We are a start-up that builds process equipment for catheter makers, and pilot customers are waiting for their first machines. We need a vertical catheter reflow laminator: it melts the jacket into the braid of shafts that hang on their mandrels inside shrink sleeve.

1. Ten shafts in one pass. Each lane is heated up to 343 °C under its own control and can be loaded or left empty by itself. Ready within 15 minutes of switching on.
2. Mandrels from 0.4 mm, shafts up to 4 mm, 0.5 kg a lane. At least 1,600 mm of each shaft is treated.
3. Pass speed adjustable from 1 to 120 mm/s.
4. Floor space 1,500 x 1,000 mm with doors shut, under a 2,900 mm ceiling. At most 300 kg. One person rolls it into place and levels it.
5. The operator loads standing on the floor, with hands no higher than 1,900 mm.
6. Nothing moving can be reached while it runs, and opening the door stops it. Loss of power or air drops nothing. Surfaces touched while loading stay under 60 °C.
7. It works in a clean room, so no fibrous insulation and nothing that sheds.
8. Supply: single phase, 230 V, 16 A, from a NEMA L6-20 socket; air at 6 bar through a 6 mm tube.
9. One lane can be exchanged from the front within 30 minutes, the others staying in place.
10. Twelve machines a year. This is premium equipment: early delivery and reliability count for more than the last saving, but we can't pay for or wait for tooling.

Our workshop mills, turns, welds, prints and cuts sheet. Suppliers nearby cast, mould, extrude, bend, coat and grind, and we buy automation parts from stock.

## Design

**Ceiling and floor decide what moves**

Either the shafts pass a fixed heat source, or the heat passes hanging shafts. Moving the shafts takes their length twice: 2 x 1,600 = 3,200 mm, more than the ceiling allows. So the shafts hang still and a carriage with ten heated chambers travels down them.

| Choice | Taken | Alternative, and why it loses |
|---|---|---|
| Heat | Copper block round each shaft, 250 W | Hot air at 50 L/min: 1 g/s x 1 J/gK x 320 K = 320 W a lane. Ten lanes blow 3.2 kW of the 3.7 kW supply into the enclosure |
| Drive | Toothed belt | A 20 mm screw with 10 mm lead needs 720 rpm at 120 mm/s; over 2.1 m it whirls near 580. A thicker or steeper screw works, but is dearer |
| Upper grips | Bar on the carriage's rails, lifted by the carriage | A bar fixed at the top puts the grips at 2.27 m, so the operator needs a step. A bar with its own motor needs a second drive and brake |
| Frame | Slotted aluminium profile | Welded 50 x 50 x 3 steel tube: 31 m x 2 kg/m = 62 kg more, which uses up the mass margin |

**Two travellers on one column**

A 45 x 45 column, 2,300 mm long, stands between base and roof with a size 20 rail on each side. The carriage runs on four ball blocks and the gripper bar on two. The carriage's cross plate lies behind the column and the bar's bridge in front, so each meets its own rubber buffers. The carriage travels 1,807 mm between stops, and 1,801 mm between limit switches.

For loading, the carriage brings the bar to a height where the pads are at 1.86 m. A shaft heated over 1,600 mm then ends about 160 mm above the floor. With the door shut, the carriage lifts the bar to the top, spring-closed clamps grip the rails, and the carriage goes down alone. Two clamps of 600 N hold 12 kg, or 118 N. Their air passes a valve that opens only while the carriage stands under the bar's feet.

**Slow passes from a small motor**

- Load: a carriage of about 29 kg (estimate) plus 12 kg of bar and shafts is 41 x 9.81 = 402 N.
- Pulley: 28 teeth of 10 mm give 280 mm a turn at 44.6 mm radius, so the load asks 402 x 0.0446 = 18 N m.
- Motor: 0.64 N m through 100:1 gives 64 N m before losses. I count on 1,100 N at the belt, or 49 N m. A 10:1 gearhead would give 6.4 N m and couldn't lift the load.
- Speed: 120 / 280 x 60 x 100 = 2,571 rpm, below the rated 3,000. At 1 mm/s the motor still turns at 21 rpm.
- Brake: 32 N m, shut without current, is 1.8 times the load. It sits on the upper pulley, so it holds even if the gearhead fails.
- Blocks: taking the whole load at the lanes, 225 mm from the belt, gives 90 N m. Over 84 mm of block spacing and two rails, that is about 540 N a block, against a rating of 17.8 kN.
- A pass returns at most 29 x 9.81 x 0.12 = 34 W, within the drive's 40 W braking resistor. Lowering the bar and shafts as well returns 402 x 0.12 = 48 W, but only for the 409 / 120 = 3.4 s down to loading height.

The gearhead's keyed shaft enters a hollow pulley shaft directly, so no coupling adds width. Shims between the side plates and the cross members take up the extrusion's tolerance; without them, tightening the screws would strain the blocks.

**Ten hot blocks at 62 mm pitch**

Each copper block is 36 x 32 x 70 mm with an 11 mm bore between two 125 W cartridges. Warming it takes 0.62 kg x 0.39 kJ/kgK x 320 K = 77 kJ, or about 5 minutes at 250 W without losses. Nickel covers the copper, bores included.

The block stands on ceramic spacers; disc springs keep its screws tight as it grows. Fibre lagging is ruled out, so a bright steel can holds still air round the block. Two 50 mm fans blow through the gap between can and shield, 10 mm in front and 5 mm at the sides. Guides with 6 mm bores and funnels on both sides centre the shaft above and below.

A 58 mm chamber leaves 4 mm between lanes. The chamber beam, with its caps, is 624 mm long inside an 805 mm frame opening.

**Gripping 0.4 mm and 4 mm alike**

Bought spring-closed air grippers each have their own toggle valve, so a lane can be loaded alone. Their rubber pads meet just before the jaws' stroke ends and therefore close on the thinnest mandrel; whether the springs hold 0.5 kg, or 4.9 N, is to be tested. Fully open, they leave 6.2 mm at the narrowest place.

**What each process asks at twelve machines a year**

| Pieces | Material | Process, and what it asks |
|---|---|---|
| Posts, rails, column, beams, arms | 6063-T6 profile | Sawn; cross holes drilled in jigs |
| Guards | Polycarbonate | Routed flat; held in slot gaskets |
| Cheeks, carriage and bar plates, chamber bases, fingers | 6061-T6 | Milled; bearing seats and dowel holes in one set-up |
| Pulley shafts | C45 | Turned in one chucking, so journals run true; keyseats milled, the hollow shaft's inner keyway broached |
| Lead-in guides | 303 stainless | Turned from both ends |
| Heated blocks | Copper, nickel-plated | Milled, then reamed |
| Cans, shields, end plates | 304 stainless | Laser-cut; cans and shields bent |
| Cabinet, panel box | DC01 | Laser-cut, bent, welded, powder-coated |
| Nut bars | S235 | Sawn flat bar, drilled and tapped |

Rails, belt, motor, gearhead, brake, grippers, valves, heaters, fans and all electronics are bought.

**Lines that travel, and stopping safely**

An energy chain hangs from a fixed junction box to a box on the carriage's long left arm. It carries the heater cable, ten signal cables, one switch lead and earth. Each chamber has two plugs. A twin recoil hose feeds the bar.

Opening the door orders a quick stop and cuts the clamps' air at once; 0.3 s later the motor loses torque and the brake shuts. The emergency stop and a separate overheat trip also cut the heaters.

**Assembly and exchange of a lane**

1. Stand the posts, then slide in base, guards and rails from above.
2. Build the column on the bench with rails, blocks, shafts, motor, brake and belt.
3. Add the carriage, the tested chambers and the gripper bar.
4. Lower the column in and close the roof.
5. Hang cabinet, boxes and door; lay cables and air lines.

To exchange a lane, pull two plugs, then take off the shield, the can and the two screws that hold the base. Before that, switch the heaters off, let the fans cool every block under 60 °C and lock the main switch off.

**Check against the brief**

| Need | Verdict |
|---|---|
| Ten separate lanes, 343 °C | Met in layout and control; temperature to be tested |
| Ready in 15 min | To be tested; 5 min before losses |
| 0.4 to 4 mm, 0.5 kg | Bare shaft met: 4 mm in 6 mm guides and 6.2 mm jaws. The unshrunk sleeve must pass the guides too: its outside diameter has to be asked of the buyer, and 6 mm or more needs wider guides. Grip to be tested |
| 1,600 mm treated | Met: 1,801 mm of travel, of which about 1,760 mm can hang clear of the floor while loading; the carriage's own clamps will leave at least 1,801 - 64 = 1,737 mm |
| 1 to 120 mm/s | Top speed met; evenness at 1 mm/s to be tested |
| 1,500 x 1,000, ceiling 2,900 | Met: about 1,350 x 880 with casters turned outward, 2,616 high |
| 300 kg, rolled and levelled | 240 kg estimated, to be weighed; levelling casters fitted, one-person push to be tested; missed where a doorway is lower than 2,616 mm |
| Hands below 1,900 mm | Met at the fingertips, with little to spare: pads at 1,860, toggles at 1,890. With 1,600 mm treated, the bar can stop 100 mm lower for loading |
| Guarding and door stop | Walls and door are guarded and the door is switched. The roof, and a 59 mm gap behind at 2.5 m height, are open; reach over them and stopping time to be tested |
| Power or air loss | Met for carriage and bar: brake and clamps close by themselves, with 32 N m against 18 and 1,200 N against 118. Grippers close by springs; their hold on the shafts isn't shown before the grip test, and stronger springs must follow if it fails |
| Touched surfaces under 60 °C | To be tested |
| Clean room | Missed in part: no fibre lagging, but the hot leads inside the chambers are insulated with glass braid; particle count to be tested. Metal-sheathed, mineral-insulated leads must replace them, with price, bends and end seals to be worked out in the 34 mm between heater and socket |
| 230 V, 16 A; 6 bar air | Met: 2,900 / 230 = 12.6 A; plug and 6 mm inlet fit |
| Lane exchanged in 30 min | Access met; 30 min missed from hot, by estimate: a block holds 0.24 kJ/K and loses about 0.3 W/K through still air, spacers and screws, so it takes ln(320 / 37) x 800 s, or 29 min, to reach 60 °C before any work starts. The blocks must cool faster before release: a way to blow air into the can or through the bore has to be worked out; time to be tested, cooling included |
| Twelve a year, no tooling | Met: jigs only; price not costed. Early delivery and reliability aren't shown: suppliers' lead times and the life of wearing parts have to be worked out |

These weak spots remain. One belt carries the carriage, and no catch holds it if the belt breaks. It could fall on the operator's arms, so the carriage needs two 600 N rail clamps of its own, shut while the door is open: 1,200 N against 402 N. They cost an air line and up to their own length, 64 mm, of travel. The rails have no bellows, only wipers. The tension screw has no lock nut; thread locker and the clamp's screws keep its setting. The slim column will tilt the lanes by some tenths of a millimetre, to be measured; in the guides a bare 4 mm shaft has (6 - 4) / 2 = 1 mm each side, and less in its unshrunk sleeve. If the tilt takes more, the column must be stiffer. About 93 mm below the pads stays unheated. The machine passes an ordinary doorway only lying down. Tilting 240 kg by hand could crush someone: it needs a transport cradle and lifting points for a hoist, still to be worked out: upright under a 2,900 mm ceiling, it leaves only 284 mm above itself.

**A carriage that can fall, leads that shed**

The carriage's clamps, the sheathed leads, the lifting points and the faster cooling aren't in the model that follows. All four hold up release.

design.py (build123d, millimetres) builds the pieces and their assembly, and ends with product, the parts list, where each made piece names the folder of its shop programs. Its other words: bodies: what moves as one, the first standing still; joins: how the copies of a body hold; joints: a tree, each at 0 in the pose drawn; after: joints that move first; holds_by: the pair that keeps a setting, or hand, or load; stops: copies that meet at the end of a range; couples: gears, screws, belts and cables; followers: pushed along until they touch; springs: their two ends; cables: drawn only; order: each copy with the way it comes from, and how far; show: about six seconds of the product at work; yearly: how many are made in a year; spec: the ratings, loads, sizes and flows of such a product; drives: what moves each axis; tools: tool points with their payload; unit: two parts of one bought reducer or screw. Part 1 of 5:

FILE: design.py
"""Vertical catheter reflow laminator with ten solid chambers. The door and the operator are at +y."""

import math
from functools import cache
from typing import NamedTuple

from build123d import *


X, Y, Z = Vector(1, 0, 0), Vector(0, 1, 0), Vector(0, 0, 1)
SIDES = (-1, 1)
CUT = Mode.SUBTRACT
STANDING = (Align.CENTER, Align.CENTER, Align.MIN)

# ISO metric threads and their holes
PITCH = {2.5: 0.45, 3: 0.5, 4: 0.7, 5: 0.8, 6: 1, 8: 1.25, 12: 1.75}
TAP_DRILL = {2.5: 2.05, 3: 2.5, 4: 3.3, 5: 4.2, 6: 5, 8: 6.8, 12: 10.2}
CLEARANCE = {2.5: 2.9, 3: 3.4, 4: 4.5, 5: 5.5, 6: 6.6, 8: 9}
COUNTERBORE = {4: 8, 5: 10, 6: 11}
CAP_HEAD = {3: 5.5, 4: 7, 5: 8.5, 6: 10, 8: 13}
BUTTON_HEAD = {2.5: (4.7, 1.4), 3: (5.7, 1.65), 4: (7.6, 2.2), 5: (9.5, 2.75), 6: (10.5, 3.3), 8: (14, 4.4)}
CAP_KEY, BUTTON_KEY = {4: 3, 5: 4, 6: 5, 8: 6}, {2.5: 1.5, 3: 2, 4: 2.5, 5: 3, 6: 4, 8: 5}
HEXAGON_HEAD = {4: 2.8, 6: 4}
LEAD_IN = 0.5

# Profile 45, slot 8
P = 45
SLOT, LIP, SLOT_WIDE, SLOT_DEEP = 8.2, 4.5, 20, 12.2
PROFILE_WALL, PROFILE_R, CORE = 2.2, 3, 12
CORNER_VOID = 8
BARREL_D, BARREL_AT, BARREL_DEEP = 15, 30, 35
ACCESS_D = 7
END_CAP = 4

# Frame
WIDTH, DEPTH, HEIGHT = 895, 790, 2616
POST_FOOT = 20
POST_TOP = HEIGHT - END_CAP
POST_L, CROSS_L, SIDE_L = POST_TOP - POST_FOOT, WIDTH - 2 * P, DEPTH - 2 * P
POST_X, POST_Y = (WIDTH - P) / 2, (DEPTH - P) / 2
BASE_Z, ROOF_Z = POST_FOOT + P / 2, POST_TOP - P / 2
BASE_TOP, ROOF_UNDER = BASE_Z + P / 2, ROOF_Z - P / 2
MID_RAILS = (870, 1683)
RIGHT_RAILS = (287, 1220, 1742.5)
LINTEL_Z = 2095
COLUMN_Y, BEARER = 67.5, 82.5  # the column's axis, and the rails that bear it to either side

# Guards
GUARD_T, GUARD_BITE, GUARD_R = 4.76, 8, 3
REAR_GUARD_TOP = 2508
LOOM_HOLE_D, LOOM_HOLE = 28, (40, 130)  # where the motor's cables leave, as y and z
TUBE_HOLE_D, TUBE_HOLE = 14, (-325, 1800)

# Door
DOOR_FOOT, DOOR_TOP = 73, 2056
STILE_L, STILE_X = DOOR_TOP - DOOR_FOOT, (SIDE_L + P) / 2
DOOR_RAILS = (DOOR_FOOT + P / 2, DOOR_TOP - P / 2)
HINGE_T, HINGE_H, HINGE_SCREWS = 8, 60, 30
HINGE_X, HINGE_Y, HINGE_REACH = -(POST_X + STILE_X) / 2, DEPTH / 2 + HINGE_T, (POST_X - STILE_X) / 2
HINGE_Z = (300, 1060, 1820)
HANDLE_Z, HANDLE_SPAN, HANDLE_SEAT = 1050, 120, 10
INTERLOCK_Y, INTERLOCK_Z, INTERLOCK_H, INTERLOCK_T = (259, 332), 1185, 100, 24
INTERLOCK_SCREWS, ACTUATOR_SCREWS, INTERLOCK_SEAT = (280, 305), 70, 6
INTERLOCK_FACE, STILE_BACK = POST_X - P / 2, POST_Y - P / 2
STILE_REACH = INTERLOCK_FACE - STILE_X
INTERLOCK_GAP, INTERLOCK_PAD_H = 6, 30  # the shut door never touches its switch
DOOR_STOP_Z, DOOR_STOP_L, DOOR_STOP_H, DOOR_STOP_T = RIGHT_RAILS[::2], 65, 44, 25
DOOR_STOP_FOOT, DOOR_STOP_LEG, DOOR_STOP_SCREWS = 10, 16, (30, 55)
MAGNET_D, MAGNET_H, STRIKE_H, STRIKE_T, STRIKE_SCREWS = 25, 20, 70, 3.04, 50

# Outriggers and casters
OUTRIGGER_L, OUTRIGGER_H, OUTRIGGER_T = 90, 91, 44
OUTRIGGER_FLAT, OUTRIGGER_NOSE = 22, 30
OUTRIGGER_ANCHORS = (17.5, 56)
CASTER_H, CASTER_D, CASTER_STEM = 75, 62, 18
CASTER_WHEEL_D, CASTER_TRAIL, CASTER_SWIVEL = 42, 45, {-1: 70, 1: 38}
CASTER_AT = CASTER_TRAIL + CASTER_WHEEL_D / 2 + 4  # the wheel swings all round, clear of the post

# Belt T10 x 25 on pulleys of 28 teeth
TOOTH_PITCH, PULLEY_TEETH, BELT_W = 10, 28, 25
BELT_BACK, BELT_LAND, TOOTH_H, TOOTH_ROOT, TOOTH_TIP = 1, 1, 2.5, 5.3, 3.5
LEAD = TOOTH_PITCH * PULLEY_TEETH
PITCH_R = LEAD / (2 * math.pi)
PULLEY_FACE, PULLEY_FLANGE_D, PULLEY_HUB_D, PULLEY_SCREW_AT = 28, 95, 55, 18.7

# Cheeks, measured from the foot that stands on the bearers
CHEEK_T, CHEEK_AXIS, CHEEK_H, CHEEK_R = 25, 46, 165, 7
CHEEK_FOOT_W, CHEEK_FOOT_H, CHEEK_BODY_W, CHEEK_LEDGE = 190, 20, 138, 126
CHEEK_SCREWS = (112, 134, 156)
CHEEK_OUT = P / 2 + CHEEK_T
BUFFER_D, BUFFER_H, BUFFER_PLATE, BUFFER_STUD = 30, 30, 2, 20
BUFFER_AT = 53.5  # in line with the carriage plate below and the bar's bridge above
DOWEL_D, DOWEL_L, DOWEL_AT, DOWEL_FIT = 8, 80, (31, 95), 0.02  # ISO 2338, tight in the left cheek and free in the right
LOW_PULLEY_Z, TOP_PULLEY_Z = BASE_TOP + CHEEK_AXIS, ROOF_UNDER - CHEEK_AXIS

# Shafts in bearings 6806
BEARING_D, BEARING_OD, BEARING_W, BEARING_SHOULDER = 30, 42, 7, 38
HOUSING_D = BEARING_OD  # H7: the outer rings slide
WAVE_D, WAVE_BORE, WAVE_T, WAVE_ROOM = 41.6, 35, 0.5, 2  # a wave washer behind the left bearing takes up the column's tolerance
JOURNAL_D, SEAT_D, SEAT_L, SHAFT_L = BEARING_D + 0.012, 35, P, 61  # the journals are m5
PULLEY_KEY, PULLEY_KEY_DEEP = (10, 8, 32), 5  # DIN 6885 A
STUB_D, STUB_END = 20, 72
BRAKE_KEY, BRAKE_KEY_DEEP, BRAKE_KEY_AT = (6, 6, 18), 3.5, 61.5

# Gearhead 90, servo motor 60 and brake
GEAR_RATIO, GEAR_D = 100, 90
GEAR_FLANGE, GEAR_CASE, GEAR_RING, GEAR_ADAPTER = 6, 80, 17, 20
GEAR_L = GEAR_FLANGE + GEAR_CASE + GEAR_RING + GEAR_ADAPTER
GEAR_PILOT, GEAR_PCD, GEAR_SHAFT_D, GEAR_SHAFT_L, GEAR_KEY, GEAR_KEYWAY = 60, 104, 20, 40, 6, 12.8
MOTOR_W, MOTOR_FLANGE, MOTOR_BODY, MOTOR_CAP = 60, 8, 55, 28
MOTOR_PILOT, MOTOR_PCD, MOTOR_SHAFT_D, MOTOR_SHAFT_L = 50, 70, 14, 30
MOTOR_X = CHEEK_OUT + GEAR_L
BRAKE_D, BRAKE_L, BRAKE_PCD, BRAKE_OUTLET = 94, 42, 82, Vector(25, -25, 46)

# Column and its size 20 profile rails
COLUMN_L = 2300
COLUMN_Z = (BASE_TOP + ROOF_UNDER) / 2
RAIL_L, RAIL_W, RAIL_H, RAIL_PITCH, RAIL_SINK = 2160, 20, 17.5, 60, 8.5
RAIL_HOLES = [(k + 0.5) * RAIL_PITCH - RAIL_L / 2 for k in range(RAIL_L // RAIL_PITCH)]
BLOCK_L, BLOCK_STEEL, BLOCK_W, BLOCK_H, BLOCK_GAP, BLOCK_HOLES = 77.5, 50.5, 44, 30, 4.6, (36, 32)
BLOCK_OUT, BLOCK_THREAD = P / 2 + BLOCK_H, 6
NUT_BAR_W, NUT_BAR_T = 12.7, 6.35
SHIM_T = 0.46  # for a column and blocks of exactly their size; 0.2 to 0.7 as the blocks measure
SHIM_IN = BLOCK_OUT - SHIM_T
SENSOR_T, SENSOR_GAP, SENSOR_SEAT, SENSOR_BOLT = 11, 1.5, 6.5, 16

# Carriage, measured from the middle of its beams
CARRIAGE_Z = 1591
PLATE_T, PLATE_SPAN = 15, (-110, 180)
PLATE_Y = COLUMN_Y - PITCH_R - BELT_BACK
SIDE_T, SIDE_H = 10, 164
SIDE_NEAR, SIDE_FAR = PLATE_Y - PLATE_T - COLUMN_Y, P / 2 + SENSOR_T + SENSOR_GAP
BLOCK_SPREAD, EDGE_SCREWS, BEAM_SCREWS = 42, (-65, 0, 65), (-37.5, 0, 37.5)
CLAMP_W, CLAMP_L, CLAMP_T, CLAMP_GROOVE = 48, 80, 17, (30.6, 5.5)
CLAMP_SCREWS, CLAMP_SCREWS_AT = (36, 50), -5  # both rows of the lower clamp lie clear of the rear beam
LOW_CLAMP, TOP_CLAMP, TAKE_UP = -70, 110, 14
TENSION_AT, TENSION_L, TENSION_SCREW, TENSION_SCREW_L = 170, 20, 11, 40
FLAG_T, FLAG_L, FLAG_H, FLAG_SCREWS = 1.52, 2 * (BLOCK_OUT + SIDE_T), 30, 16
SEAT_AT, SEAT_SCREWS = 28, (52, 72)  # where the sides carry the bar's switch and the valve's striker
BAR_SWITCH_SPAN, STRIKER_W, STRIKER_SPAN, STRIKER_T, STRIKER_FLANGE = (44, 126), 24, (44, 94), 1.52, 18
REAR_BEAM_L, CHAMBER_BEAM_L = 340, 616
REAR_BEAM_Y = PLATE_Y - PLATE_T - P / 2
ARM_X, ARM_END = (REAR_BEAM_L + P) / 2, 160
SHORT_ARM_L, LONG_ARM_L = 198, 460
CHAMBER_BEAM_Y, BEAM_TOP = ARM_END + P / 2, CARRIAGE_Z + P
SADDLES_X, ARM_SADDLE_Y = (3, 125), 70

# Chambers
LANE_PITCH, LANE_COUNT = 62, 10
LANES = [(k - (LANE_COUNT - 1) / 2) * LANE_PITCH for k in range(LANE_COUNT)]
BASE_W, BASE_H, BASE_T, BASE_BOSS, BASE_BOSS_H = 58, 190, 6, 13, 74
BASE_SCREW_AT, BASE_SCREW_SINK = 23, 4.5  # beside the block, where a key reaches them from the front
FAN_W, FAN_T, FAN_HOLES, FAN_AT, FAN_OPENING, GRILLE_T = 50, 10, 40, 68, 46, 1
SPACER_D, SPACER_L, SPACER_AT = 8, 8, 12
DISC_D, DISC_BORE, DISC_T, DISC_FREE, DISC_SET, DISC_SEAT = 8, 4.2, 0.4, 0.6, 0.5, (9, 5)  # DIN 2093 A 8
HOT_W, HOT_D, HOT_H, HOT_BORE, HOT_LEAD_IN = 36, 32, 70, 11, 1
HEATER_D, HEATER_L, HEATER_AT, HEATER_SCREW_Z, HEATER_HEAD = 6.5, 60, 11.5, 30, (7.5, 12)
PROBE_AT, PROBE_D, PROBE_L = 10.5, 3, 35
CAN_W, CAN_H, CAN_BORE, CAN_NOTCH = 46, 82, 14, (32, 5)
SHIELD_T, SHIELD_AIR, SHIELD_LIP, SHIELD_SCREW_AT = 0.76, 10, 14, 28
END_W, END_SPAN, END_T, END_SCREW_AT = 56, (-31, 33), 1.52, 24.5
BASE_Y = ARM_END + P + BASE_BOSS + BASE_T
LANE_Y = BASE_Y + SPACER_L + HOT_D / 2
CAN_Y = LANE_Y + HOT_D / 2 + SPACER_L + SHIELD_T
SHIELD_Y = CAN_Y + SHIELD_AIR + SHIELD_T
END_TOP = BASE_H / 2 + END_T
SHIELD_TOP = END_TOP + SHIELD_T
SOCKET_AT, SOCKET_D = (18, -12), 16  # signals to the left, heaters to the right
GUIDE_D, GUIDE_L, GUIDE_PITCH, GUIDE_BORE, GUIDE_BODY, GUIDE_PILOT = 12, 9, 1, 6, (18, 16), (13, 1.3)
GUIDE_INNER, GUIDE_OUTER = (16, 20), (9.6, 30)  # each funnel's mouth and half angle

# Gripper bar, measured from its middle
BAR_Z, BAR_L, BAR_H, BAR_T = 1934, 584, 66.675, 25.4
BAR_NEAR = LANE_Y - BAR_T / 2
BAR_PORT_Z, BAR_SCREWS, TEE_OUT = 16, (-22, 0), 9
BAR_SIDE_NEAR, BAR_SIDE_HEEL, BAR_SIDE_KNEE, BAR_SIDE_FOOT = -36, 26, 100, -100
FEED_AT = 146
RAIL_CLAMP_Z, RAIL_CLAMP_L, RAIL_CLAMP_W, RAIL_CLAMP_HOLES, RAIL_CLAMP_PORT = -62, 39, 54, 20, (12, 20)
BRIDGE_AT, BRIDGE_TAB_W, BRIDGE_TAB, BRIDGE_SCREWS = 49, 88, 68, 20
SEAT_VALVE_Z, SEAT_VALVE_SIZE, SEAT_VALVE_SCREWS, SEAT_VALVE_PORTS = -84, (24, 40, 16), (7.5, 13), (2, -10)
PLUNGER_D, PLUNGER_OUT, PLUNGER_STROKE = 6, 10, 5  # the striker pushes it in by 3
FOOT_Z = -123
GRIPPER_D, GRIPPER_L, GRIPPER_VENT_Z = 22, 27, -11
SHANK_D, SHANK_L, SPIGOT_D, SPIGOT_END = 14, 22, 8, 37
O_RING, O_RING_AT, O_RING_GROOVE = (5.5, 1.5), 32, (5.6, 2)
JAW_X, JAW_Z, JAW_W, JAW_L, JAW_OPEN = 6, -22, 8, 20, 15
FINGER_W, FINGER_H, FINGER_T, FINGER_LIP, FINGER_AT = 12, 13, 3.7, 1.5, -15.5
PAD_H, PAD_T = 10, 1.5  # the pads meet before the jaws' stroke ends, and are drawn at their free thickness, into each other

BAR_UP = ROOF_UNDER - CHEEK_LEDGE - BUFFER_H - BAR_Z - BRIDGE_TAB
PICK_UP = BAR_Z + FOOT_Z - CARRIAGE_Z - SIDE_H / 2
Z_UP = PICK_UP + BAR_UP
Z_DOWN = CARRIAGE_Z + PLATE_SPAN[0] - BASE_TOP - CHEEK_LEDGE - BUFFER_H
HOME = 100  # over the lower end: the carriage homes downward, away from the bar
OVERRUN, SENSOR_EYE = 3, -4  # a limit switch trips so far before the buffers, as the flag's edge reaches the middle of its face
SENSOR_Z = (CARRIAGE_Z - Z_DOWN + OVERRUN - FLAG_H / 2 - SENSOR_EYE, CARRIAGE_Z - Z_DOWN + HOME, CARRIAGE_Z + Z_UP - OVERRUN + FLAG_H / 2 - SENSOR_EYE)

# Leads on the column: the brake's lie in its near slot and the upper switch's in its far one, each under a cover
SLOT_COVERS = {"Near": (255, 2365), "Far": (530, 2080)}
SLOT_COVER_WALL, SLOT_COVER_BARB, SLOT_COVER_PLAY, SLOT_COVER_GRIP = 0.8, 0.4, 0.2, 0.2
COLUMN_SADDLE_Z = 255

# Air coil and its brackets
COIL_D, COIL_TURNS, TUBE_D = 54, 20, 4
COIL_TOP, COIL_FOOT = Vector(160, -332, 2500), Vector(72, -12, 1938)
COIL_PLATE_T, COIL_PLATE_X, COIL_PLATE_Y, COIL_PLATE_SCREWS = 3.04, (130, 204), (-385, -329), (145, 190)
UNION_PITCH, UNION_X, UNION_Y = 22, 170, -339
COIL_ARM_T, COIL_ARM_L, COIL_ARM_H, COIL_ARM_FLANGE = 1.52, 70, 46, 28
COIL_ARM_AT, COIL_ARM_SCREWS = (-55, -74), [(-28, -88), (-28, -68)]

# Energy chain and the boxes at its ends
CHAIN_T, CHAIN_Y, CHAIN_FIXED_X, CHAIN_MOVING_X = 34, -240, 386, -138
CHAIN_WINDOW, CHAIN_SCREWS, CHAIN_END_L = (25, 52), 24, 45
CHAIN_RUN = [(378, 1380), (355, 1210), (323, 1048), (268, 900), (208, 800), (122, 761), (45, 786), (-10, 852)]
CHAIN_BLOCK_H, CHAIN_BLOCK_SCREWS = 23, [(-8, -36), (-8, 36), (30, -36), (30, 36)]
RELIEF_SIZE, RELIEF_AT, RELIEF_PITCH, HEATER_CABLE_D = (57, 64, 16), 15, 5.5, 13
BOX_WALL = 3
CARRIAGE_BOX, CARRIAGE_LID = (128, 100, 68), 6
CARRIAGE_BOX_AT = Vector(-ARM_X + P / 2 + CARRIAGE_BOX[0] / 2, CHAIN_Y, CARRIAGE_Z - P + CHAIN_BLOCK_H)
CARRIAGE_GLANDS, CARRIAGE_GLAND_Z, CARRIAGE_BOX_SCREWS = (-26, 22), 41, 24
JUNCTION_BOX, JUNCTION_LID, JUNCTION_SEAM = (200, 200, 248), 18, 18
JUNCTION_AT = Vector(292, -190, RIGHT_RAILS[2] - P / 2 - JUNCTION_BOX[1] / 2)
JUNCTION_FLOOR, JUNCTION_TOP = JUNCTION_AT.Z - JUNCTION_BOX[1] / 2, JUNCTION_AT.Z + JUNCTION_BOX[1] / 2
JUNCTION_SCREWS, AIR_INLET, AIR_OUTLET = (-250, -130), (488, 1590), (482, -255)
CONDUIT_D, CONDUIT_BORE, CONDUIT_WALL, CONDUIT_PITCH, CONDUIT_SEAT, FITTING_H = 28, 23, 0.6, 7, 12, 32
CONDUIT_TOPS, CONDUIT_SHIFT = [(490, -255), (480, -203), (470, -151)], (110, 185)

# Cabinet
SHEET_T = 1.52
CABINET_W, CABINET_H, CABINET_D, CABINET_LIP, CABINET_Z = 600, 1016, 287.5, 18, 734
CABINET_X = WIDTH / 2
CABINET_TOP, CABINET_FLOOR, CABINET_FRONT = CABINET_Z + CABINET_H / 2, CABINET_Z - CABINET_H / 2, CABINET_X + CABINET_D
CABINET_SCREWS = 250
LID_GAP, LID_D, LID_LIP = 4, 21, 13
SEAL_T, SEAL_EDGE = 5.5, 7  # squeezed by 1.5 in the gap
LID_X = CABINET_FRONT + LID_GAP + LID_D
LID_HINGE_T, LID_HINGE_H, LID_HINGE_PIN, LID_HINGE_Z, LID_OPEN = 4.5, 36, 4, (318, 739, 1160), 202
LOCK_Y, LOCK_SPREAD, LOCK_D, LOCK_FLATS, DOOR_STUD = 262, 300, 22, 20.1, (-240, 1000)
STRAP_X, STRAP_Z = CABINET_FRONT - 60, 950  # where the door's earth wire is clipped to wall and door
MAINS_GLAND, PANEL_GLAND = (615, -150), (670, 225)
FLOOR_GLANDS = [(482, 5), (482, 40), (482, 75)]
VENT_X, VENT_Z, VENT_CUT, MAIN_SWITCH_AT, EARTH_STUD = 610, (380, 1110), 125, (640, 900), (690, 1000)
BACKPLATE_W, BACKPLATE_H, BACKPLATE_T, BACKPLATE_Z, STANDOFF_L, STANDOFF_D = 550, 880, 6.35, 752, 12, 8.7
BACKPLATE_X = CABINET_X + STANDOFF_L + BACKPLATE_T
STANDOFFS = [(y * 260, BACKPLATE_Z + z * 425) for y in SIDES for z in SIDES]
DIN_L, DIN_W, DIN_H, DIN_Z = 460, 35, 7.5, (1060, 870, 670)  # EN 60715 rail
DUCT_W, DUCT_Z, RAIL_SCREWS = 40, (1150, 970, 770, 570), 440
DRIVE_AT, DRIVE_SIZE, FILTER_AT, FILTER_SIZE = (10, 440), (50, 160, 140), (110, 450), (60, 100, 45)
DRIVE_SOCKETS, DRIVE_PLUG_L = (40, 80), 28
REGULATOR_AT, REGULATOR_Z = (605, 200), 1328
BRACKET_W, BRACKET_FOOT, BRACKET_H, BRACKET_T, BRACKET_SCREWS, BRACKET_BOLTS = 60, 70, 100, 3.04, 28, 40
PLUG_AT, PLUG_WAY = Vector(810, -150, 1168), Vector(1, 0, -1.8).normalized()

# Operator panel
PANEL_W, PANEL_H, PANEL_D, PANEL_LIP, PANEL_FOOT_T = 176, 220, 90, 18, 3.04
PANEL_AT = Vector(WIDTH / 2 + PANEL_FOOT_T + PANEL_W / 2, 405, 1637)
PANEL_SCREWS, COVER_SCREWS = (-88, 88), [(x * 60, y * (PANEL_H / 2 - 11)) for x in SIDES for y in SIDES]
SCREEN_AT, SCREEN_CUT = 50, (132, 92)
BUTTON_D, STOP_AT, START_AT, KEY_AT, LAMP_AT = 22, (-45, -62), (45, -26), (45, -72), (-5, -26)
PANEL_OUTLET, PANEL_STUD = (40, 50), (-10, 45)


# ---------------------------------------------------------------- features

class Drilling(NamedTuple):
    kind: str
    size: float
    at: Vector
    way: Vector
    depth: float
    sink: float = 0


def drilled(d, points, way, depth):
    return [Drilling("drilled", d, Vector(at), way, depth) for at in points]


def reamed(d, points, way, depth, blind=False):
    return [Drilling("reamed", d, Vector(at), way, depth, 1 * blind) for at in points]


def tapped(m, points, way, depth, blind=True):
    """In a blind hole the tap drill runs on three pitches past the thread."""
    return [Drilling("tapped", m, Vector(at), way, depth, 3 * PITCH[m] * blind) for at in points]


def counterbored(m, points, way, depth, sink):
    return [Drilling("counterbored", m, Vector(at), way, depth, sink) for at in points]


def drill_size(kind, size):
    return round(size - (0.2 if size <= 13 else 0.5), 1) if kind == "reamed" else {"tapped": TAP_DRILL, "counterbored": CLEARANCE}.get(kind, {}).get(size, size)


def drill_point(d):
    return d / 2 / math.tan(math.radians(118 / 2))


def facing(at, z=Z, x=None):
    return Plane(origin=at, x_dir=x, z_dir=z).location


def grid(dx, dy, z, centre=(0, 0)):
    return [(centre[0] + i * dx / 2, centre[1] + j * dy / 2, z) for i in SIDES for j in SIDES]


def ring_of(d, count, start, z, centre=(0, 0)):
    turns = [math.radians(start + 360 * k / count) for k in range(count)]
    return [(centre[0] + d / 2 * math.cos(t), centre[1] + d / 2 * math.sin(t), z) for t in turns]


def block(x, y, z, mode=Mode.ADD):
    """A box; each size is a span, or a length about the origin."""
    spans = [sorted(s) if isinstance(s, tuple) else (-s / 2, s / 2) for s in (x, y, z)]
    with Locations(tuple((a + b) / 2 for a, b in spans)):
        Box(*(b - a for a, b in spans), mode=mode)


def rods(d, points, way, length, mode=Mode.ADD):
    with Locations(*[facing(at, way) for at in points]):
        Cylinder(d / 2, length, align=STANDING, mode=mode)


def disc(d, z0, z1, mode=Mode.ADD):
    rods(d, [(0, 0, z0)], Z, z1 - z0, mode)


def prism(points, z0, z1, mode=Mode.ADD, plane=Plane.XY):
    extrude(plane * Face(Wire.make_polygon([(u, v, z0) for u, v in points])), z1 - z0, dir=plane.z_dir, mode=mode)


def hexagon(flats, z0, z1, mode=Mode.ADD):
    prism([p[:2] for p in ring_of(flats / math.cos(math.pi / 6), 6, 0, 0)], z0, z1, mode)


def turned(outline, mode=Mode.ADD):
    """A body of revolution about z, from (diameter, z) corners."""
    revolve(Face(Wire.make_polygon([(d / 2, 0, z) for d, z in outline])), Axis.Z, mode=mode)


def lead_in(d, at, way, size=LEAD_IN):
    with Locations(facing(at, way)):
        Cone(d / 2 + size, d / 2, size, align=STANDING, mode=CUT)


def keyed_hole(place):
    """The 22 mm hole of IEC 60947-5-1, with its notch toward the place's x."""
    with Locations(place):
        Cylinder((BUTTON_D + 0.3) / 2, 2 * SHEET_T, mode=CUT)
        Box(24.1 - (BUTTON_D + 0.3) / 2, 3.2, 2 * SHEET_T, align=(Align.MIN, Align.CENTER, Align.CENTER), mode=CUT)


def drill(holes):
    for kind, size, way, depth, sink in dict.fromkeys((h.kind, h.size, tuple(h.way), h.depth, h.sink) for h in holes):
        points = [h.at for h in holes if (h.kind, h.size, tuple(h.way), h.depth, h.sink) == (kind, size, way, depth, sink)]
        rods(CLEARANCE[size] if kind == "counterbored" else size, points, way, depth, CUT)
        if kind == "counterbored":
            rods(COUNTERBORE[size], points, way, sink, CUT)
        elif sink:
            d = drill_size(kind, size)
            rods(d, points, way, depth + sink, CUT)
            with Locations(*[facing(at + Vector(way) * (depth + sink), way) for at in points]):
                Cone(d / 2, 0, drill_point(d), align=STANDING, mode=CUT)
        if kind == "reamed":
            for at in points:
                lead_in(size, at, way)


class Tray(NamedTuple):
    """Bent sheet: a base of outside sizes on z = 0, and flanges toward +z, each (outward, height, return lip). The inner radius is one thickness."""
    x: float
    y: float
    t: float
    flanges: list
    inset: float = 0

    def flat(self, out):
        """How far the base stays flat toward one side."""
        bent = any(way == out for way, _, _ in self.flanges)
        return (self.x if out.X else self.y) / 2 - 2 * self.t * bent


def fold(tray):
    t = tray.t
    block((-tray.flat(-X), tray.flat(X)), (-tray.flat(-Y), tray.flat(Y)), (0, t))
    for out, height, lip in tray.flanges:
        along, edge = out.cross(Z), tray.flat(out)
        start, end = tray.inset - tray.flat(-along), tray.flat(along) - tray.inset
        ears = [(t - 0.2) * any(way == side for way, _, _ in tray.flanges) for side in (-along, along)]
        plane = Plane(origin=(0, 0, 0), x_dir=out, z_dir=along)
        top = height - 2 * t * bool(lip)
        root = Face(Wire.make_polygon([out * edge + along * s + Z * z for s, z in ((start, 0), (end, 0), (end, t), (start, t))]))
        revolve(root, Axis(out * edge + Z * 2 * t, along), 90)
        prism([(edge + t, 2 * t), (edge + 2 * t, 2 * t), (edge + 2 * t, top), (edge + t, top)], start - ears[0], end + ears[1], plane=plane)
        if lip:
            crown = Face(Wire.make_polygon([out * (edge + u) + along * s + Z * top for s, u in ((start, t), (end, t), (end, 2 * t), (start, 2 * t))]))
            revolve(crown, Axis(out * edge + Z * top, along), 90)
            prism([(edge + 2 * t - lip, height - t), (edge, height - t), (edge, height), (edge + 2 * t - lip, height)], start, end, plane=plane)


# ---------------------------------------------------------------- profiles and guards

def profile_section(cells):
    """Outline and voids of the 45 x 45 (one cell) or 45 x 90 (two cells) profile, the long side upright."""
    half, floor, web = P / 2, P / 2 - SLOT_DEEP, 1.4
    slot = [(half, SLOT / 2), (half - LIP, SLOT / 2), (half - LIP, SLOT_WIDE / 2), (floor + web, SLOT_WIDE / 2), (floor, SLOT_WIDE / 2 - web)]
    slot = [(u, -v) for u, v in slot] + slot[::-1]
    corner = [(half - PROFILE_R + PROFILE_R * math.cos(t), half - PROFILE_R + PROFILE_R * math.sin(t)) for t in map(math.radians, (0, 30, 60, 90))]
    rise = (cells - 1) * half
    centres = sorted({-rise, rise})
    side = [(u, v + c) for c in centres for u, v in slot] + [(u, v + rise) for u, v in corner]
    end = [(-v, u + rise) for u, v in slot + corner]
    outline = side + end + [(-u, -v) for u, v in side + end]
    inner, outer = half - PROFILE_WALL - CORNER_VOID, half - PROFILE_WALL
    voids = [[(i * u, j * (v + rise)) for u, v in ((inner, inner), (outer, inner), (outer, outer), (inner, outer))] for i in SIDES for j in SIDES]
    if cells == 2:
        voids.append([p[:2] for p in grid(2 * outer, 2 * floor, 0)[:2] + grid(2 * outer, 2 * floor, 0)[:1:-1]])
    return outline, voids, centres


def make_profile(length, cells=1, holes=()):
    outline, voids, centres = profile_section(cells)
    with BuildPart() as profile:
        with BuildSketch(Plane.YZ):
            Polygon(*outline, align=None)
            for void in voids:
                add(Face(Wire.make_polygon(void)), mode=CUT)
            with Locations(*[(0, c) for c in centres]):
                Circle(CORE / 2, mode=CUT)
        extrude(amount=length / 2, both=True)
        drill(holes)
    return profile.part


def barrel_holes(length, cells=1, ends=SIDES):
    return [hole for up in SIDES[2 - cells:] for hole in drilled(BARREL_D, [(end * (length / 2 - BARREL_AT), 0, up * cells * P / 2) for end in ends], -Z * up, BARREL_DEEP)]


def access_holes(stations):
    return drilled(ACCESS_D, [(x, -P / 2, z * P / 2) for x in stations for z in SIDES], Y, P)


CROSS_RAIL_HOLES, SIDE_RAIL_HOLES = barrel_holes(CROSS_L), barrel_holes(SIDE_L)
REAR_BEAM_HOLES = barrel_holes(REAR_BEAM_L, 2) + access_holes(BEAM_SCREWS)
SHORT_ARM_HOLES, LONG_ARM_HOLES = barrel_holes(SHORT_ARM_L, 2, [1]), barrel_holes(LONG_ARM_L, 2, [1])


def make_post():
    return make_profile(POST_L)


def make_cross_rail():
    return make_profile(CROSS_L, 1, CROSS_RAIL_HOLES)


def make_side_rail():
    return make_profile(SIDE_L, 1, SIDE_RAIL_HOLES)


def make_door_stile():
    return make_profile(STILE_L)


def make_column():
    return make_profile(COLUMN_L)


def make_rear_beam():
    return make_profile(REAR_BEAM_L, 2, REAR_BEAM_HOLES)


def make_chamber_beam():
    return make_profile(CHAMBER_BEAM_L, 2)


def make_short_arm():
    return make_profile(SHORT_ARM_L, 2, SHORT_ARM_HOLES)


def make_long_arm():
    return make_profile(LONG_ARM_L, 2, LONG_ARM_HOLES)


class Bay(NamedTuple):
    """An opening of the frame, between the rails at two heights, and the cut-outs of its guard."""
    width: float
    low: float
    high: float
    top: float = 0
    holes: tuple = ()
    notch: tuple = ()


BAYS = {
    "rear low": Bay(CROSS_L, BASE_Z, MID_RAILS[0]),
    "rear middle": Bay(CROSS_L, *MID_RAILS),
    "rear high": Bay(CROSS_L, MID_RAILS[1], ROOF_Z, top=REAR_GUARD_TOP),
    "left low": Bay(SIDE_L, BASE_Z, MID_RAILS[0]),
    "left middle": Bay(SIDE_L, *MID_RAILS),
    "left high": Bay(SIDE_L, MID_RAILS[1], ROOF_Z),
    "right foot": Bay(SIDE_L, BASE_Z, RIGHT_RAILS[0], holes=((LOOM_HOLE_D, LOOM_HOLE),)),
    "right low": Bay(SIDE_L, *RIGHT_RAILS[:2]),
    "right middle": Bay(SIDE_L, *RIGHT_RAILS[1:], notch=(JUNCTION_AT.Y, JUNCTION_BOX[0] + 4, JUNCTION_FLOOR - 2)),
    "right high": Bay(SIDE_L, RIGHT_RAILS[2], ROOF_Z, holes=((TUBE_HOLE_D, TUBE_HOLE),)),
    "lintel": Bay(CROSS_L, LINTEL_Z, ROOF_Z),
    "door": Bay(SIDE_L, *DOOR_RAILS),
}


def guard_outline(bay):
    """The pane, measured from the middle of the rail under it."""
    low, high = P / 2 - GUARD_BITE, (bay.top or bay.high - P / 2 + GUARD_BITE) - bay.low
    with BuildSketch() as pane:
        with Locations((0, (low + high) / 2)):
            Rectangle(bay.width + 2 * GUARD_BITE, high - low)
        if bay.notch:
            at, width, bottom = bay.notch
            with Locations((at, bottom - bay.low)):
                Rectangle(width, high, align=(Align.CENTER, Align.MIN), mode=CUT)
        fillet(pane.vertices(), GUARD_R + 1 * bool(bay.notch))
    return pane.sketch


def guard_holes(bay):
    return [(d, (u, z - bay.low)) for d, (u, z) in bay.holes]


def make_guard(name):
    with BuildPart() as guard:
        extrude(guard_outline(BAYS[name]), GUARD_T, dir=Z)
        for d, at in guard_holes(BAYS[name]):
            rods(d, [at], Z, GUARD_T, CUT)
    return guard.part


def make_gasket(name):
    """The U strip round a pane's edge, which fills the slots"""
    bay, lip = BAYS[name], (SLOT - GUARD_T) / 2
    top = (bay.top or bay.high - P / 2 + SLOT_DEEP) - bay.low
    with BuildPart() as gasket:
        block(bay.width + 2 * SLOT_DEEP, (P / 2 - SLOT_DEEP, top), (-lip, GUARD_T + lip))
        block(bay.width, (P / 2, bay.high - bay.low - P / 2), 2 * SLOT, CUT)
        block(bay.width + 2 * GUARD_BITE, (P / 2 - GUARD_BITE, bay.high - bay.low - P / 2 + GUARD_BITE), (0, GUARD_T), CUT)
        if bay.notch:
            block((bay.notch[0] - bay.notch[1] / 2, bay.notch[0] + bay.notch[1] / 2), (top / 2, top), 2 * SLOT, CUT)
    return gasket.part


OUTRIGGER_HOLES = (drilled(BARREL_D, [(BARREL_AT, y, OUTRIGGER_T) for y in OUTRIGGER_ANCHORS], -Z, OUTRIGGER_T)
                   + drilled(CORE, [(0, y, OUTRIGGER_T / 2) for y in OUTRIGGER_ANCHORS], X, P)
                   + tapped(12, [(CASTER_AT, 0, OUTRIGGER_T / 2)], Y, CASTER_STEM + 3))


def make_outrigger():
    with BuildPart() as outrigger:
        with BuildSketch() as side:
            Polygon((0, 0), (OUTRIGGER_L, 0), (OUTRIGGER_L, OUTRIGGER_NOSE), (OUTRIGGER_FLAT, OUTRIGGER_H), (0, OUTRIGGER_H), align=None)
            fillet([v for v in side.vertices() if v.X > 0 and v.Y > 0], 15)
        extrude(amount=OUTRIGGER_T)
        drill(OUTRIGGER_HOLES)
    return outrigger.part


DOOR_STOP_HOLES = (drilled(CLEARANCE[6], [(-x, DOOR_STOP_FOOT, DOOR_STOP_T / 2) for x in DOOR_STOP_SCREWS], -Y, DOOR_STOP_FOOT)
                   + tapped(6, [(0, STILE_REACH, DOOR_STOP_T / 2)], -X, DOOR_STOP_LEG, False))


def make_door_stop():
    """y = 0 lies on a side rail; its leg holds a magnetic buffer behind the door's stile"""
    with BuildPart() as stop:
        with BuildSketch() as side:
            Polygon((0, 0), (0, DOOR_STOP_H), (-DOOR_STOP_LEG, DOOR_STOP_H), (-DOOR_STOP_LEG, DOOR_STOP_FOOT), (-DOOR_STOP_L, DOOR_STOP_FOOT), (-DOOR_STOP_L, 0), align=None)
            fillet(side.vertices().sort_by_distance((-DOOR_STOP_LEG, DOOR_STOP_FOOT))[0], CHEEK_R)
        extrude(amount=DOOR_STOP_T)
        drill(DOOR_STOP_HOLES)
    return stop.part


STRIKE = Tray(MAGNET_D + 5, STRIKE_H, STRIKE_T, [])
STRIKE_HOLES = [(0, y * STRIKE_SCREWS / 2, STRIKE_T) for y in SIDES]


def make_door_strike():
    with BuildPart() as strike:
        fold(STRIKE)
        fillet(strike.edges().filter_by(Axis.Z), 4)
        rods(CLEARANCE[5], STRIKE_HOLES, -Z, STRIKE_T, CUT)
    return strike.part


INTERLOCK_PAD = STILE_REACH - INTERLOCK_T / 2
SWITCH_SPACER_HOLES = drilled(CLEARANCE[5], [(y - INTERLOCK_Y[1], 0, INTERLOCK_PAD) for y in INTERLOCK_SCREWS], -Z, INTERLOCK_PAD)


def make_switch_spacer():
    """Brings the door switch in line with its actuator"""
    with BuildPart() as spacer:
        block((INTERLOCK_Y[0] - INTERLOCK_Y[1], 0), INTERLOCK_PAD_H, (0, INTERLOCK_PAD))
        drill(SWITCH_SPACER_HOLES)
    return spacer.part


# ---------------------------------------------------------------- column and drive

NUT_BAR_HOLES = (tapped(5, [(x, 0, NUT_BAR_T / 2) for x in RAIL_HOLES], -Z, NUT_BAR_T, False)
                 + tapped(6, [(end * (COLUMN_Z - BASE_TOP - y), 0, NUT_BAR_T / 2) for end in SIDES for y in CHEEK_SCREWS], -Z, NUT_BAR_T, False))


def make_nut_bar():
    """Lies in a side slot of the column and takes the screws of one rail and two cheeks"""
    with BuildPart() as bar:
        Box(COLUMN_L, NUT_BAR_W, NUT_BAR_T)
        drill(NUT_BAR_HOLES)
    return bar.part


CHEEK_SINK = 6.5
CHEEK_HOLES = (counterbored(6, [(0, y, CHEEK_T) for y in CHEEK_SCREWS], -Z, CHEEK_T, CHEEK_SINK)
               + drilled(CLEARANCE[8], [(x * BEARER, 0, CHEEK_T / 2) for x in SIDES], Y, CHEEK_FOOT_H)
               + tapped(8, [(x * BUFFER_AT, CHEEK_LEDGE, CHEEK_T / 2) for x in SIDES], -Y, BUFFER_STUD + 2))
DOWELS = [(x * DOWEL_AT[0], DOWEL_AT[1], 0) for x in SIDES]
GEAR_SCREWS = ring_of(GEAR_PCD, 4, 45, CHEEK_T, (0, CHEEK_AXIS))
BRAKE_SCREWS = ring_of(BRAKE_PCD, 3, 90, CHEEK_T, (0, CHEEK_AXIS))
BEARING_CHEEK_HOLES = CHEEK_HOLES + reamed(DOWEL_D - DOWEL_FIT, DOWELS, Z, CHEEK_T)
RIGHT_CHEEK_HOLES = CHEEK_HOLES + reamed(DOWEL_D + DOWEL_FIT, DOWELS, Z, CHEEK_T)
GEAR_CHEEK_HOLES = RIGHT_CHEEK_HOLES + tapped(6, GEAR_SCREWS, -Z, 16)
BRAKE_CHEEK_HOLES = RIGHT_CHEEK_HOLES + tapped(5, BRAKE_SCREWS, -Z, 12)
FLOATING_SEAT = BEARING_W + WAVE_ROOM
GEAR_RECESS, GEAR_PILOT_L = 3.5, 3
RING_D, RING_L = BEARING_OD - 0.1, CHEEK_T - BEARING_W - GEAR_PILOT_L


def make_cheek(holes, seat=BEARING_W, pilot=0):
    """z = 0 lies on the column; the bearing sits in that face, and two dowels keep the seats of a pair in line."""
    half = [(CHEEK_FOOT_W / 2, 0), (CHEEK_FOOT_W / 2, CHEEK_FOOT_H), (CHEEK_BODY_W / 2, CHEEK_FOOT_H), (CHEEK_BODY_W / 2, CHEEK_LEDGE), (P / 2, CHEEK_LEDGE), (P / 2, CHEEK_H)]
    axis = Vector(0, CHEEK_AXIS, 0)
    with BuildPart() as cheek:
        with BuildSketch() as side:
            Polygon(*half, *[(-x, y) for x, y in half[::-1]], align=None)
            fillet([v for v in side.vertices() if (round(abs(v.X), 3), round(v.Y, 3)) in (half[2], half[4])], CHEEK_R)
        extrude(amount=CHEEK_T)
        rods(HOUSING_D if pilot else BEARING_SHOULDER, [axis], Z, CHEEK_T, CUT)
        rods(HOUSING_D, [axis], Z, seat, CUT)  # for bearing 6806
        lead_in(HOUSING_D, axis, Z)
        if pilot:
            rods(pilot, [axis + Z * CHEEK_T], -Z, GEAR_RECESS, CUT)  # H7 for the gearhead's pilot
            lead_in(pilot, axis + Z * CHEEK_T, -Z)
        drill(holes)
    return cheek.part


def make_bearing_cheek():
    return make_cheek(BEARING_CHEEK_HOLES, FLOATING_SEAT)


def make_gear_cheek():
    return make_cheek(GEAR_CHEEK_HOLES, pilot=GEAR_PILOT)


def make_brake_cheek():
    return make_cheek(BRAKE_CHEEK_HOLES)


def make_bearing_spacer():
    """The gear cheek is bored through in line with its pilot; this ring lies between bearing and gearhead"""
    with BuildPart() as spacer:
        turned([(BEARING_SHOULDER, 0), (RING_D, 0), (RING_D, RING_L - LEAD_IN), (RING_D - 2 * LEAD_IN, RING_L), (BEARING_SHOULDER, RING_L)])
    return spacer.part


def stepped(steps):
    """The outline of a shaft from (diameter, from, to) steps, with a lead-in on every outer corner."""
    outline = []
    for k, (d, z0, z1) in enumerate(steps):
        before, after = (steps[k - 1][0] if k else 0), (steps[k + 1][0] if k + 1 < len(steps) else 0)
        outline += [(d - 2 * LEAD_IN, z0), (d, z0 + LEAD_IN)] if d > before else [(d, z0)]
        outline += [(d, z1 - LEAD_IN), (d - 2 * LEAD_IN, z1)] if d > after else [(d, z1)]
    return outline


SHAFT_STEPS = [(JOURNAL_D, -SHAFT_L / 2, -SEAT_L / 2), (SEAT_D, -SEAT_L / 2, SEAT_L / 2), (JOURNAL_D, SEAT_L / 2, SHAFT_L / 2)]
IDLER_STEPS = SHAFT_STEPS + [(STUB_D, SHAFT_L / 2, STUB_END)]
PULLEY_KEYSEAT = (PULLEY_KEY, SEAT_D / 2 - PULLEY_KEY_DEEP, 0)
BRAKE_KEYSEAT = (BRAKE_KEY, STUB_D / 2 - BRAKE_KEY_DEEP, BRAKE_KEY_AT)


def key_outline(key):
    with BuildSketch() as outline:
        SlotOverall(key[2], key[0])
    return outline.sketch


def keyseat_face(key, floor, z):
    return Plane(origin=(-floor, 0, z), x_dir=Z, z_dir=-X) * key_outline(key)


def make_drive_shaft():
    """Hollow, for the gearhead's keyed shaft"""
    end = SHAFT_L / 2
    with BuildPart() as shaft:
        turned([(0, -end), *stepped(SHAFT_STEPS), (0, end)])
        disc(GEAR_SHAFT_D, -end, end, CUT)
        lead_in(GEAR_SHAFT_D, Z * end, -Z)
        block((0, GEAR_KEYWAY), GEAR_KEY, SHAFT_L, CUT)
        extrude(keyseat_face(*PULLEY_KEYSEAT), SEAT_D, dir=-X, mode=CUT)
    return shaft.part


def make_idler_shaft():
    """Its stub carries the brake's disc"""
    with BuildPart() as shaft:
        turned([(0, -SHAFT_L / 2), *stepped(IDLER_STEPS), (0, STUB_END)])
        for seat in (PULLEY_KEYSEAT, BRAKE_KEYSEAT):
            extrude(keyseat_face(*seat), SEAT_D, dir=-X, mode=CUT)
    return shaft.part


# ---------------------------------------------------------------- carriage

M5_SINK = 5.5
LOW_CLAMP_SCREWS = grid(*CLAMP_SCREWS, PLATE_T, (0, LOW_CLAMP + CLAMP_SCREWS_AT))
TOP_CLAMP_SCREWS = grid(*CLAMP_SCREWS, PLATE_T, (0, TOP_CLAMP + CLAMP_SCREWS_AT))
TENSION_SCREWS = [(x * CLAMP_SCREWS[0] / 2, TENSION_AT, PLATE_T) for x in SIDES]
REAR_BEAM_SCREWS = [(x, y * P / 2, PLATE_T) for x in BEAM_SCREWS for y in SIDES]
CARRIAGE_PLATE_HOLES = (counterbored(5, LOW_CLAMP_SCREWS + TENSION_SCREWS, -Z, PLATE_T, M5_SINK)
                        + tapped(8, REAR_BEAM_SCREWS, -Z, PLATE_T, False)
                        + [hole for x in SIDES for hole in tapped(6, [(x * SHIM_IN, y, PLATE_T / 2) for y in EDGE_SCREWS], -X * x, 13)])

def make_carriage_plate():
    """z = 0 lies on the back of the belt."""
    with BuildPart() as plate:
        block(2 * SHIM_IN, PLATE_SPAN, (0, PLATE_T))
        with BuildSketch():
            with Locations(*[at[:2] for at in TOP_CLAMP_SCREWS]):
                SlotCenterToCenter(TAKE_UP, CLEARANCE[5], rotation=90)
        extrude(amount=PLATE_T, mode=CUT)
        drill(CARRIAGE_PLATE_HOLES)
    return plate.part


SIDE_BLOCK_SCREWS = [at for y in SIDES for at in grid(*BLOCK_HOLES[::-1], SIDE_T, (0, y * BLOCK_SPREAD))]
SIDE_EDGE_SCREWS = [(SIDE_NEAR + PLATE_T / 2, y, SIDE_T) for y in EDGE_SCREWS]
SIDE_FLAG_SCREWS = [(SIDE_FAR, y * FLAG_SCREWS / 2, SIDE_T / 2) for y in SIDES]
CARRIAGE_SIDE_HOLES = (counterbored(5, SIDE_BLOCK_SCREWS, -Z, SIDE_T, M5_SINK) + drilled(CLEARANCE[6], SIDE_EDGE_SCREWS, -Z, SIDE_T) + tapped(4, SIDE_FLAG_SCREWS, -X, 11)
                       + tapped(4, [(SEAT_AT, end * y, SIDE_T) for end in SIDES for y in SEAT_SCREWS], -Z, SIDE_T, False))


def make_carriage_side():
    with BuildPart() as side:
        block((SIDE_NEAR, SIDE_FAR), SIDE_H, (0, SIDE_T))
        drill(CARRIAGE_SIDE_HOLES)
    return side.part


CARRIAGE_SHIM, BAR_SHIM = Tray(PLATE_T, SIDE_H, SHIM_T, []), Tray(SIDE_T, BAR_H, SHIM_T, [])


def make_shim(tray, m, stations):
    """Fills the gap that is left when the sides lie on their blocks, so that no block is strained"""
    with BuildPart() as shim:
        fold(tray)
        fillet(shim.edges().filter_by(Axis.Z), 1)
        rods(CLEARANCE[m], [(0, y) for y in stations], Z, SHIM_T, CUT)
    return shim.part


def make_carriage_shim():
    return make_shim(CARRIAGE_SHIM, 6, EDGE_SCREWS)


def make_bar_shim():
    return make_shim(BAR_SHIM, 5, [y * BRIDGE_SCREWS for y in SIDES])


STRIKER, STRIKER_AT = Tray(STRIKER_W, STRIKER_SPAN[1] - STRIKER_SPAN[0], STRIKER_T, [(Y, STRIKER_FLANGE, 0)]), sum(STRIKER_SPAN) / 2
STRIKER_HOLES = [(0, y - STRIKER_AT, STRIKER_T) for y in SEAT_SCREWS]


def make_valve_striker():
    """Its flange opens the bar's seat valve while the bar's feet stand on the carriage"""
    with BuildPart() as striker:
        fold(STRIKER)
        rods(CLEARANCE[4], STRIKER_HOLES, -Z, STRIKER_T, CUT)
    return striker.part


BELT_WAY = BELT_W + 1
CLAMP_LAND = BELT_BACK + BELT_LAND
CLAMP_GROOVE_DEEP = CLAMP_LAND + TOOTH_H + 0.1
CLAMP_GROOVES = [(0, (k + 0.5) * TOOTH_PITCH - CLAMP_L / 2) for k in range(CLAMP_L // TOOTH_PITCH)]
BELT_CLAMP_HOLES = tapped(5, grid(*CLAMP_SCREWS, CLAMP_T, (0, CLAMP_SCREWS_AT)), -Z, CLAMP_T, False)
TENSION_WAY = CLAMP_GROOVE_DEEP + 0.6
TENSION_BLOCK_HOLES = (tapped(5, [(x * CLAMP_SCREWS[0] / 2, 0, CLAMP_T) for x in SIDES], -Z, CLAMP_T, False)
                       + tapped(6, [(0, TENSION_L / 2, CLAMP_T - TENSION_SCREW)], -Y, TENSION_L, False))


def make_belt_clamp():
    """Holds eight teeth of one belt end against the carriage plate"""
    with BuildPart() as clamp:
        block(CLAMP_W, CLAMP_L, (0, CLAMP_T))
        block(BELT_WAY, CLAMP_L, (CLAMP_T - CLAMP_LAND, CLAMP_T), CUT)
        with BuildSketch(Plane.XY.offset(CLAMP_T)):
            with Locations(*CLAMP_GROOVES):
                SlotOverall(*CLAMP_GROOVE)
        extrude(amount=-CLAMP_GROOVE_DEEP, mode=CUT)
        drill(BELT_CLAMP_HOLES)
    return clamp.part


def make_tension_block():
    """Bridges the belt; its screw pushes the upper clamp down"""
    with BuildPart() as bridge:
        block(CLAMP_W, TENSION_L, (0, CLAMP_T))
        block(BELT_WAY, TENSION_L, (CLAMP_T - TENSION_WAY, CLAMP_T), CUT)
        drill(TENSION_BLOCK_HOLES)
    return bridge.part


FLAG = Tray(FLAG_L, FLAG_H, FLAG_T, [])
FLAG_HOLES = grid(FLAG_L - SIDE_T, FLAG_SCREWS, 0)


def make_switch_flag():
    """Ties the carriage's two sides, and passes over the column's three inductive switches"""
    with BuildPart() as flag:
        fold(FLAG)
        fillet(flag.edges().filter_by(Axis.Z), 2)
        rods(CLEARANCE[4], FLAG_HOLES, Z, FLAG_T, CUT)
    return flag.part


CHAIN_WINDOW_X = CHAIN_MOVING_X - CARRIAGE_BOX_AT.X
CHAIN_WINDOW_R = 7
CHAIN_BLOCK_HOLES = (tapped(4, [(x, y, CHAIN_BLOCK_H) for x, y in CHAIN_BLOCK_SCREWS], -Z, 10)
                     + drilled(CLEARANCE[5], [(CHAIN_WINDOW_X + x * CHAIN_SCREWS, 0, CHAIN_BLOCK_H) for x in SIDES], -Z, CHAIN_BLOCK_H))


def chain_window():
    with BuildSketch() as window:
        RectangleRounded(*CHAIN_WINDOW, CHAIN_WINDOW_R)
    return window.sketch


def make_chain_block():
    with BuildPart() as seat:
        block(*CARRIAGE_BOX[:2], (0, CHAIN_BLOCK_H))
        fillet(seat.edges().filter_by(Axis.Z), 5)
        extrude(Pos(CHAIN_WINDOW_X, 0) * chain_window(), CHAIN_BLOCK_H, mode=CUT)
        drill(CHAIN_BLOCK_HOLES)
    return seat.part


# ---------------------------------------------------------------- chambers

CHAMBER_NUT_BAR_HOLES = tapped(4, [(x + BASE_SCREW_AT, 0, NUT_BAR_T / 2) for x in LANES], -Z, NUT_BAR_T, False)


def make_chamber_nut_bar():
    """Lies in a front slot of the beam and sets the chambers on their pitch; the lower one is turned end for end"""
    with BuildPart() as bar:
        Box(CHAMBER_BEAM_L, NUT_BAR_W, NUT_BAR_T)
        drill(CHAMBER_NUT_BAR_HOLES)
    return bar.part


BASE_THICK = BASE_T + BASE_BOSS
FAN_SCREWS = [at for y in SIDES for at in grid(FAN_HOLES, FAN_HOLES, BASE_T, (0, y * FAN_AT))]
SPACER_SCREWS = grid(2 * SPACER_AT, 2 * SPACER_AT, BASE_THICK)
BASE_BEAM_SCREWS = [(y * BASE_SCREW_AT, y * P / 2, 0) for y in SIDES]
CHAMBER_BASE_HOLES = (tapped(3, [(x, y, 0) for x, y, _ in FAN_SCREWS], Z, BASE_T, False) + counterbored(4, BASE_BEAM_SCREWS, Z, BASE_THICK, BASE_SCREW_SINK)
                      + drilled(CLEARANCE[4], SPACER_SCREWS, -Z, BASE_THICK)
                      + [hole for y in SIDES for hole in tapped(3, [(x * END_SCREW_AT, y * BASE_H / 2, BASE_T / 2) for x in SIDES], -Y * y, 7.5)])


def make_chamber_base():
    """The boss lies on the beam, with a fan above it and one below."""
    with BuildPart() as base:
        block(BASE_W, BASE_H, (0, BASE_T))
        block(BASE_W, BASE_BOSS_H, (BASE_T, BASE_THICK))
        rods(FAN_OPENING, [(0, y * FAN_AT, 0) for y in SIDES], Z, BASE_T, CUT)
        rods(DISC_SEAT[0], SPACER_SCREWS, -Z, DISC_SEAT[1], CUT)
        drill(CHAMBER_BASE_HOLES)
    return base.part


HEATERS = [(x * HEATER_AT, 0, HOT_H / 2) for x in SIDES]
HEATER_SCREWS = [(x * HEATER_AT, HOT_D / 2, HEATER_SCREW_Z) for x in SIDES]
CAN_SCREWS = [(x * SPACER_AT, HOT_D / 2, 0) for x in SIDES]
EARTH_TAP = (0, -PROBE_AT, HOT_H / 2)
HEATED_BLOCK_HOLES = (reamed(HOT_BORE, [(0, 0, HOT_H / 2)], -Z, HOT_H) + reamed(HEATER_D, HEATERS, -Z, HOT_H)
                      + tapped(6, [(0, PROBE_AT, HOT_H / 2)], -Z, 8) + drilled(PROBE_D + 0.1, [(0, PROBE_AT, HOT_H / 2)], -Z, PROBE_L)
                      + tapped(4, [(x, -HOT_D / 2, z) for x, z, _ in SPACER_SCREWS], Y, 8.6) + tapped(4, CAN_SCREWS, -Y, 8)
                      + tapped(3, HEATER_SCREWS, -Y, HOT_D / 2 - 1, False) + tapped(3, [EARTH_TAP], -Z, 7))


def make_heated_block():
    """The solid chamber: the shaft passes through its bore, between two cartridge heaters"""
    with BuildPart() as chamber:
        Box(HOT_W, HOT_D, HOT_H)
        drill(HEATED_BLOCK_HOLES)
        for end in SIDES:
            lead_in(HOT_BORE, Z * end * HOT_H / 2, -Z * end, HOT_LEAD_IN)
    return chamber.part


CAN_DEEP, CAN_AXIS = CAN_Y - BASE_Y - 0.25, CAN_Y - LANE_Y
CAN = Tray(CAN_W, CAN_H, SHIELD_T, [(way, CAN_DEEP, 0) for way in (X, -X, Y, -Y)])


def make_heat_can():
    """Bright sheet round a jacket of still air: it insulates the block and sheds nothing. Its notched top slides on past the heaters, the probe and their leads"""
    with BuildPart() as can:
        fold(CAN)
        top = (CAN_H / 2 - SHIELD_T, CAN_H / 2)
        block(CAN_NOTCH[0], top, (CAN_AXIS - CAN_NOTCH[1], CAN_DEEP), CUT)
        block(CAN_BORE, top, (CAN_AXIS - HOT_D / 2, CAN_DEEP), CUT)
        rods(CAN_BORE, [(0, -CAN_H / 2, CAN_AXIS)], Y, SHIELD_T, CUT)
        rods(CLEARANCE[4], [(x, z) for x, _, z in CAN_SCREWS], Z, SHIELD_T, CUT)
    return can.part


END_PLATE, END_MIDDLE = Tray(END_W, END_SPAN[1] - END_SPAN[0], END_T, []), Y * sum(END_SPAN) / 2
END_SCREWS = [Vector(x * END_SCREW_AT, BASE_Y - BASE_T / 2 - LANE_Y) for x in SIDES]
SOCKETS = {kind: Vector(x * SOCKET_AT[0], SOCKET_AT[1]) for x, kind in zip(SIDES, ("Signal", "Heater"))}
END_PLATE_HOLES = tapped(3, [Vector(0, SHIELD_SCREW_AT, END_T) - END_MIDDLE], -Z, END_T, False)


def make_end_plate(sockets=()):
    """Screwed to an end of the base, it carries a guide, and the upper one both sockets: the shield comes off without a lead"""
    with BuildPart() as plate:
        fold(END_PLATE)
        fillet(plate.edges().filter_by(Axis.Z), 2)
        for d, places in ((GUIDE_PILOT[0] + 0.1, [Vector()]), (CLEARANCE[3], END_SCREWS)):
            rods(d, [at - END_MIDDLE for at in places], Z, END_T, CUT)
        for at in sockets:
            rods(SOCKET_D + 0.2, [at - END_MIDDLE], Z, END_T, CUT)  # M12 connectors
        drill(END_PLATE_HOLES)
    return plate.part


def make_guide_plate():
    return make_end_plate()


def make_socket_plate():
    return make_end_plate(SOCKETS.values())


SHIELD_DEEP = SHIELD_Y - BASE_Y - 0.25
SHIELD = Tray(BASE_W, 2 * SHIELD_TOP, SHIELD_T, [(X, SHIELD_DEEP, 0), (-X, SHIELD_DEEP, 0), (Y, SHIELD_LIP, 0), (-Y, SHIELD_LIP, 0)])


def make_shield():
    """Both fans blow between it and the can, and their air leaves through the slots in its middle"""
    with BuildPart() as shield:
        fold(SHIELD)
        with BuildSketch():
            with GridLocations(1, 8, 1, 9):
                SlotOverall(40, 4)
        extrude(amount=SHIELD_T, mode=CUT)
        rods(CLEARANCE[3], [(0, -SHIELD_TOP, SHIELD_Y - LANE_Y - SHIELD_SCREW_AT)], Y, 2 * SHIELD_TOP, CUT)
    return shield.part


GUIDE_RELIEF_W = 1.6
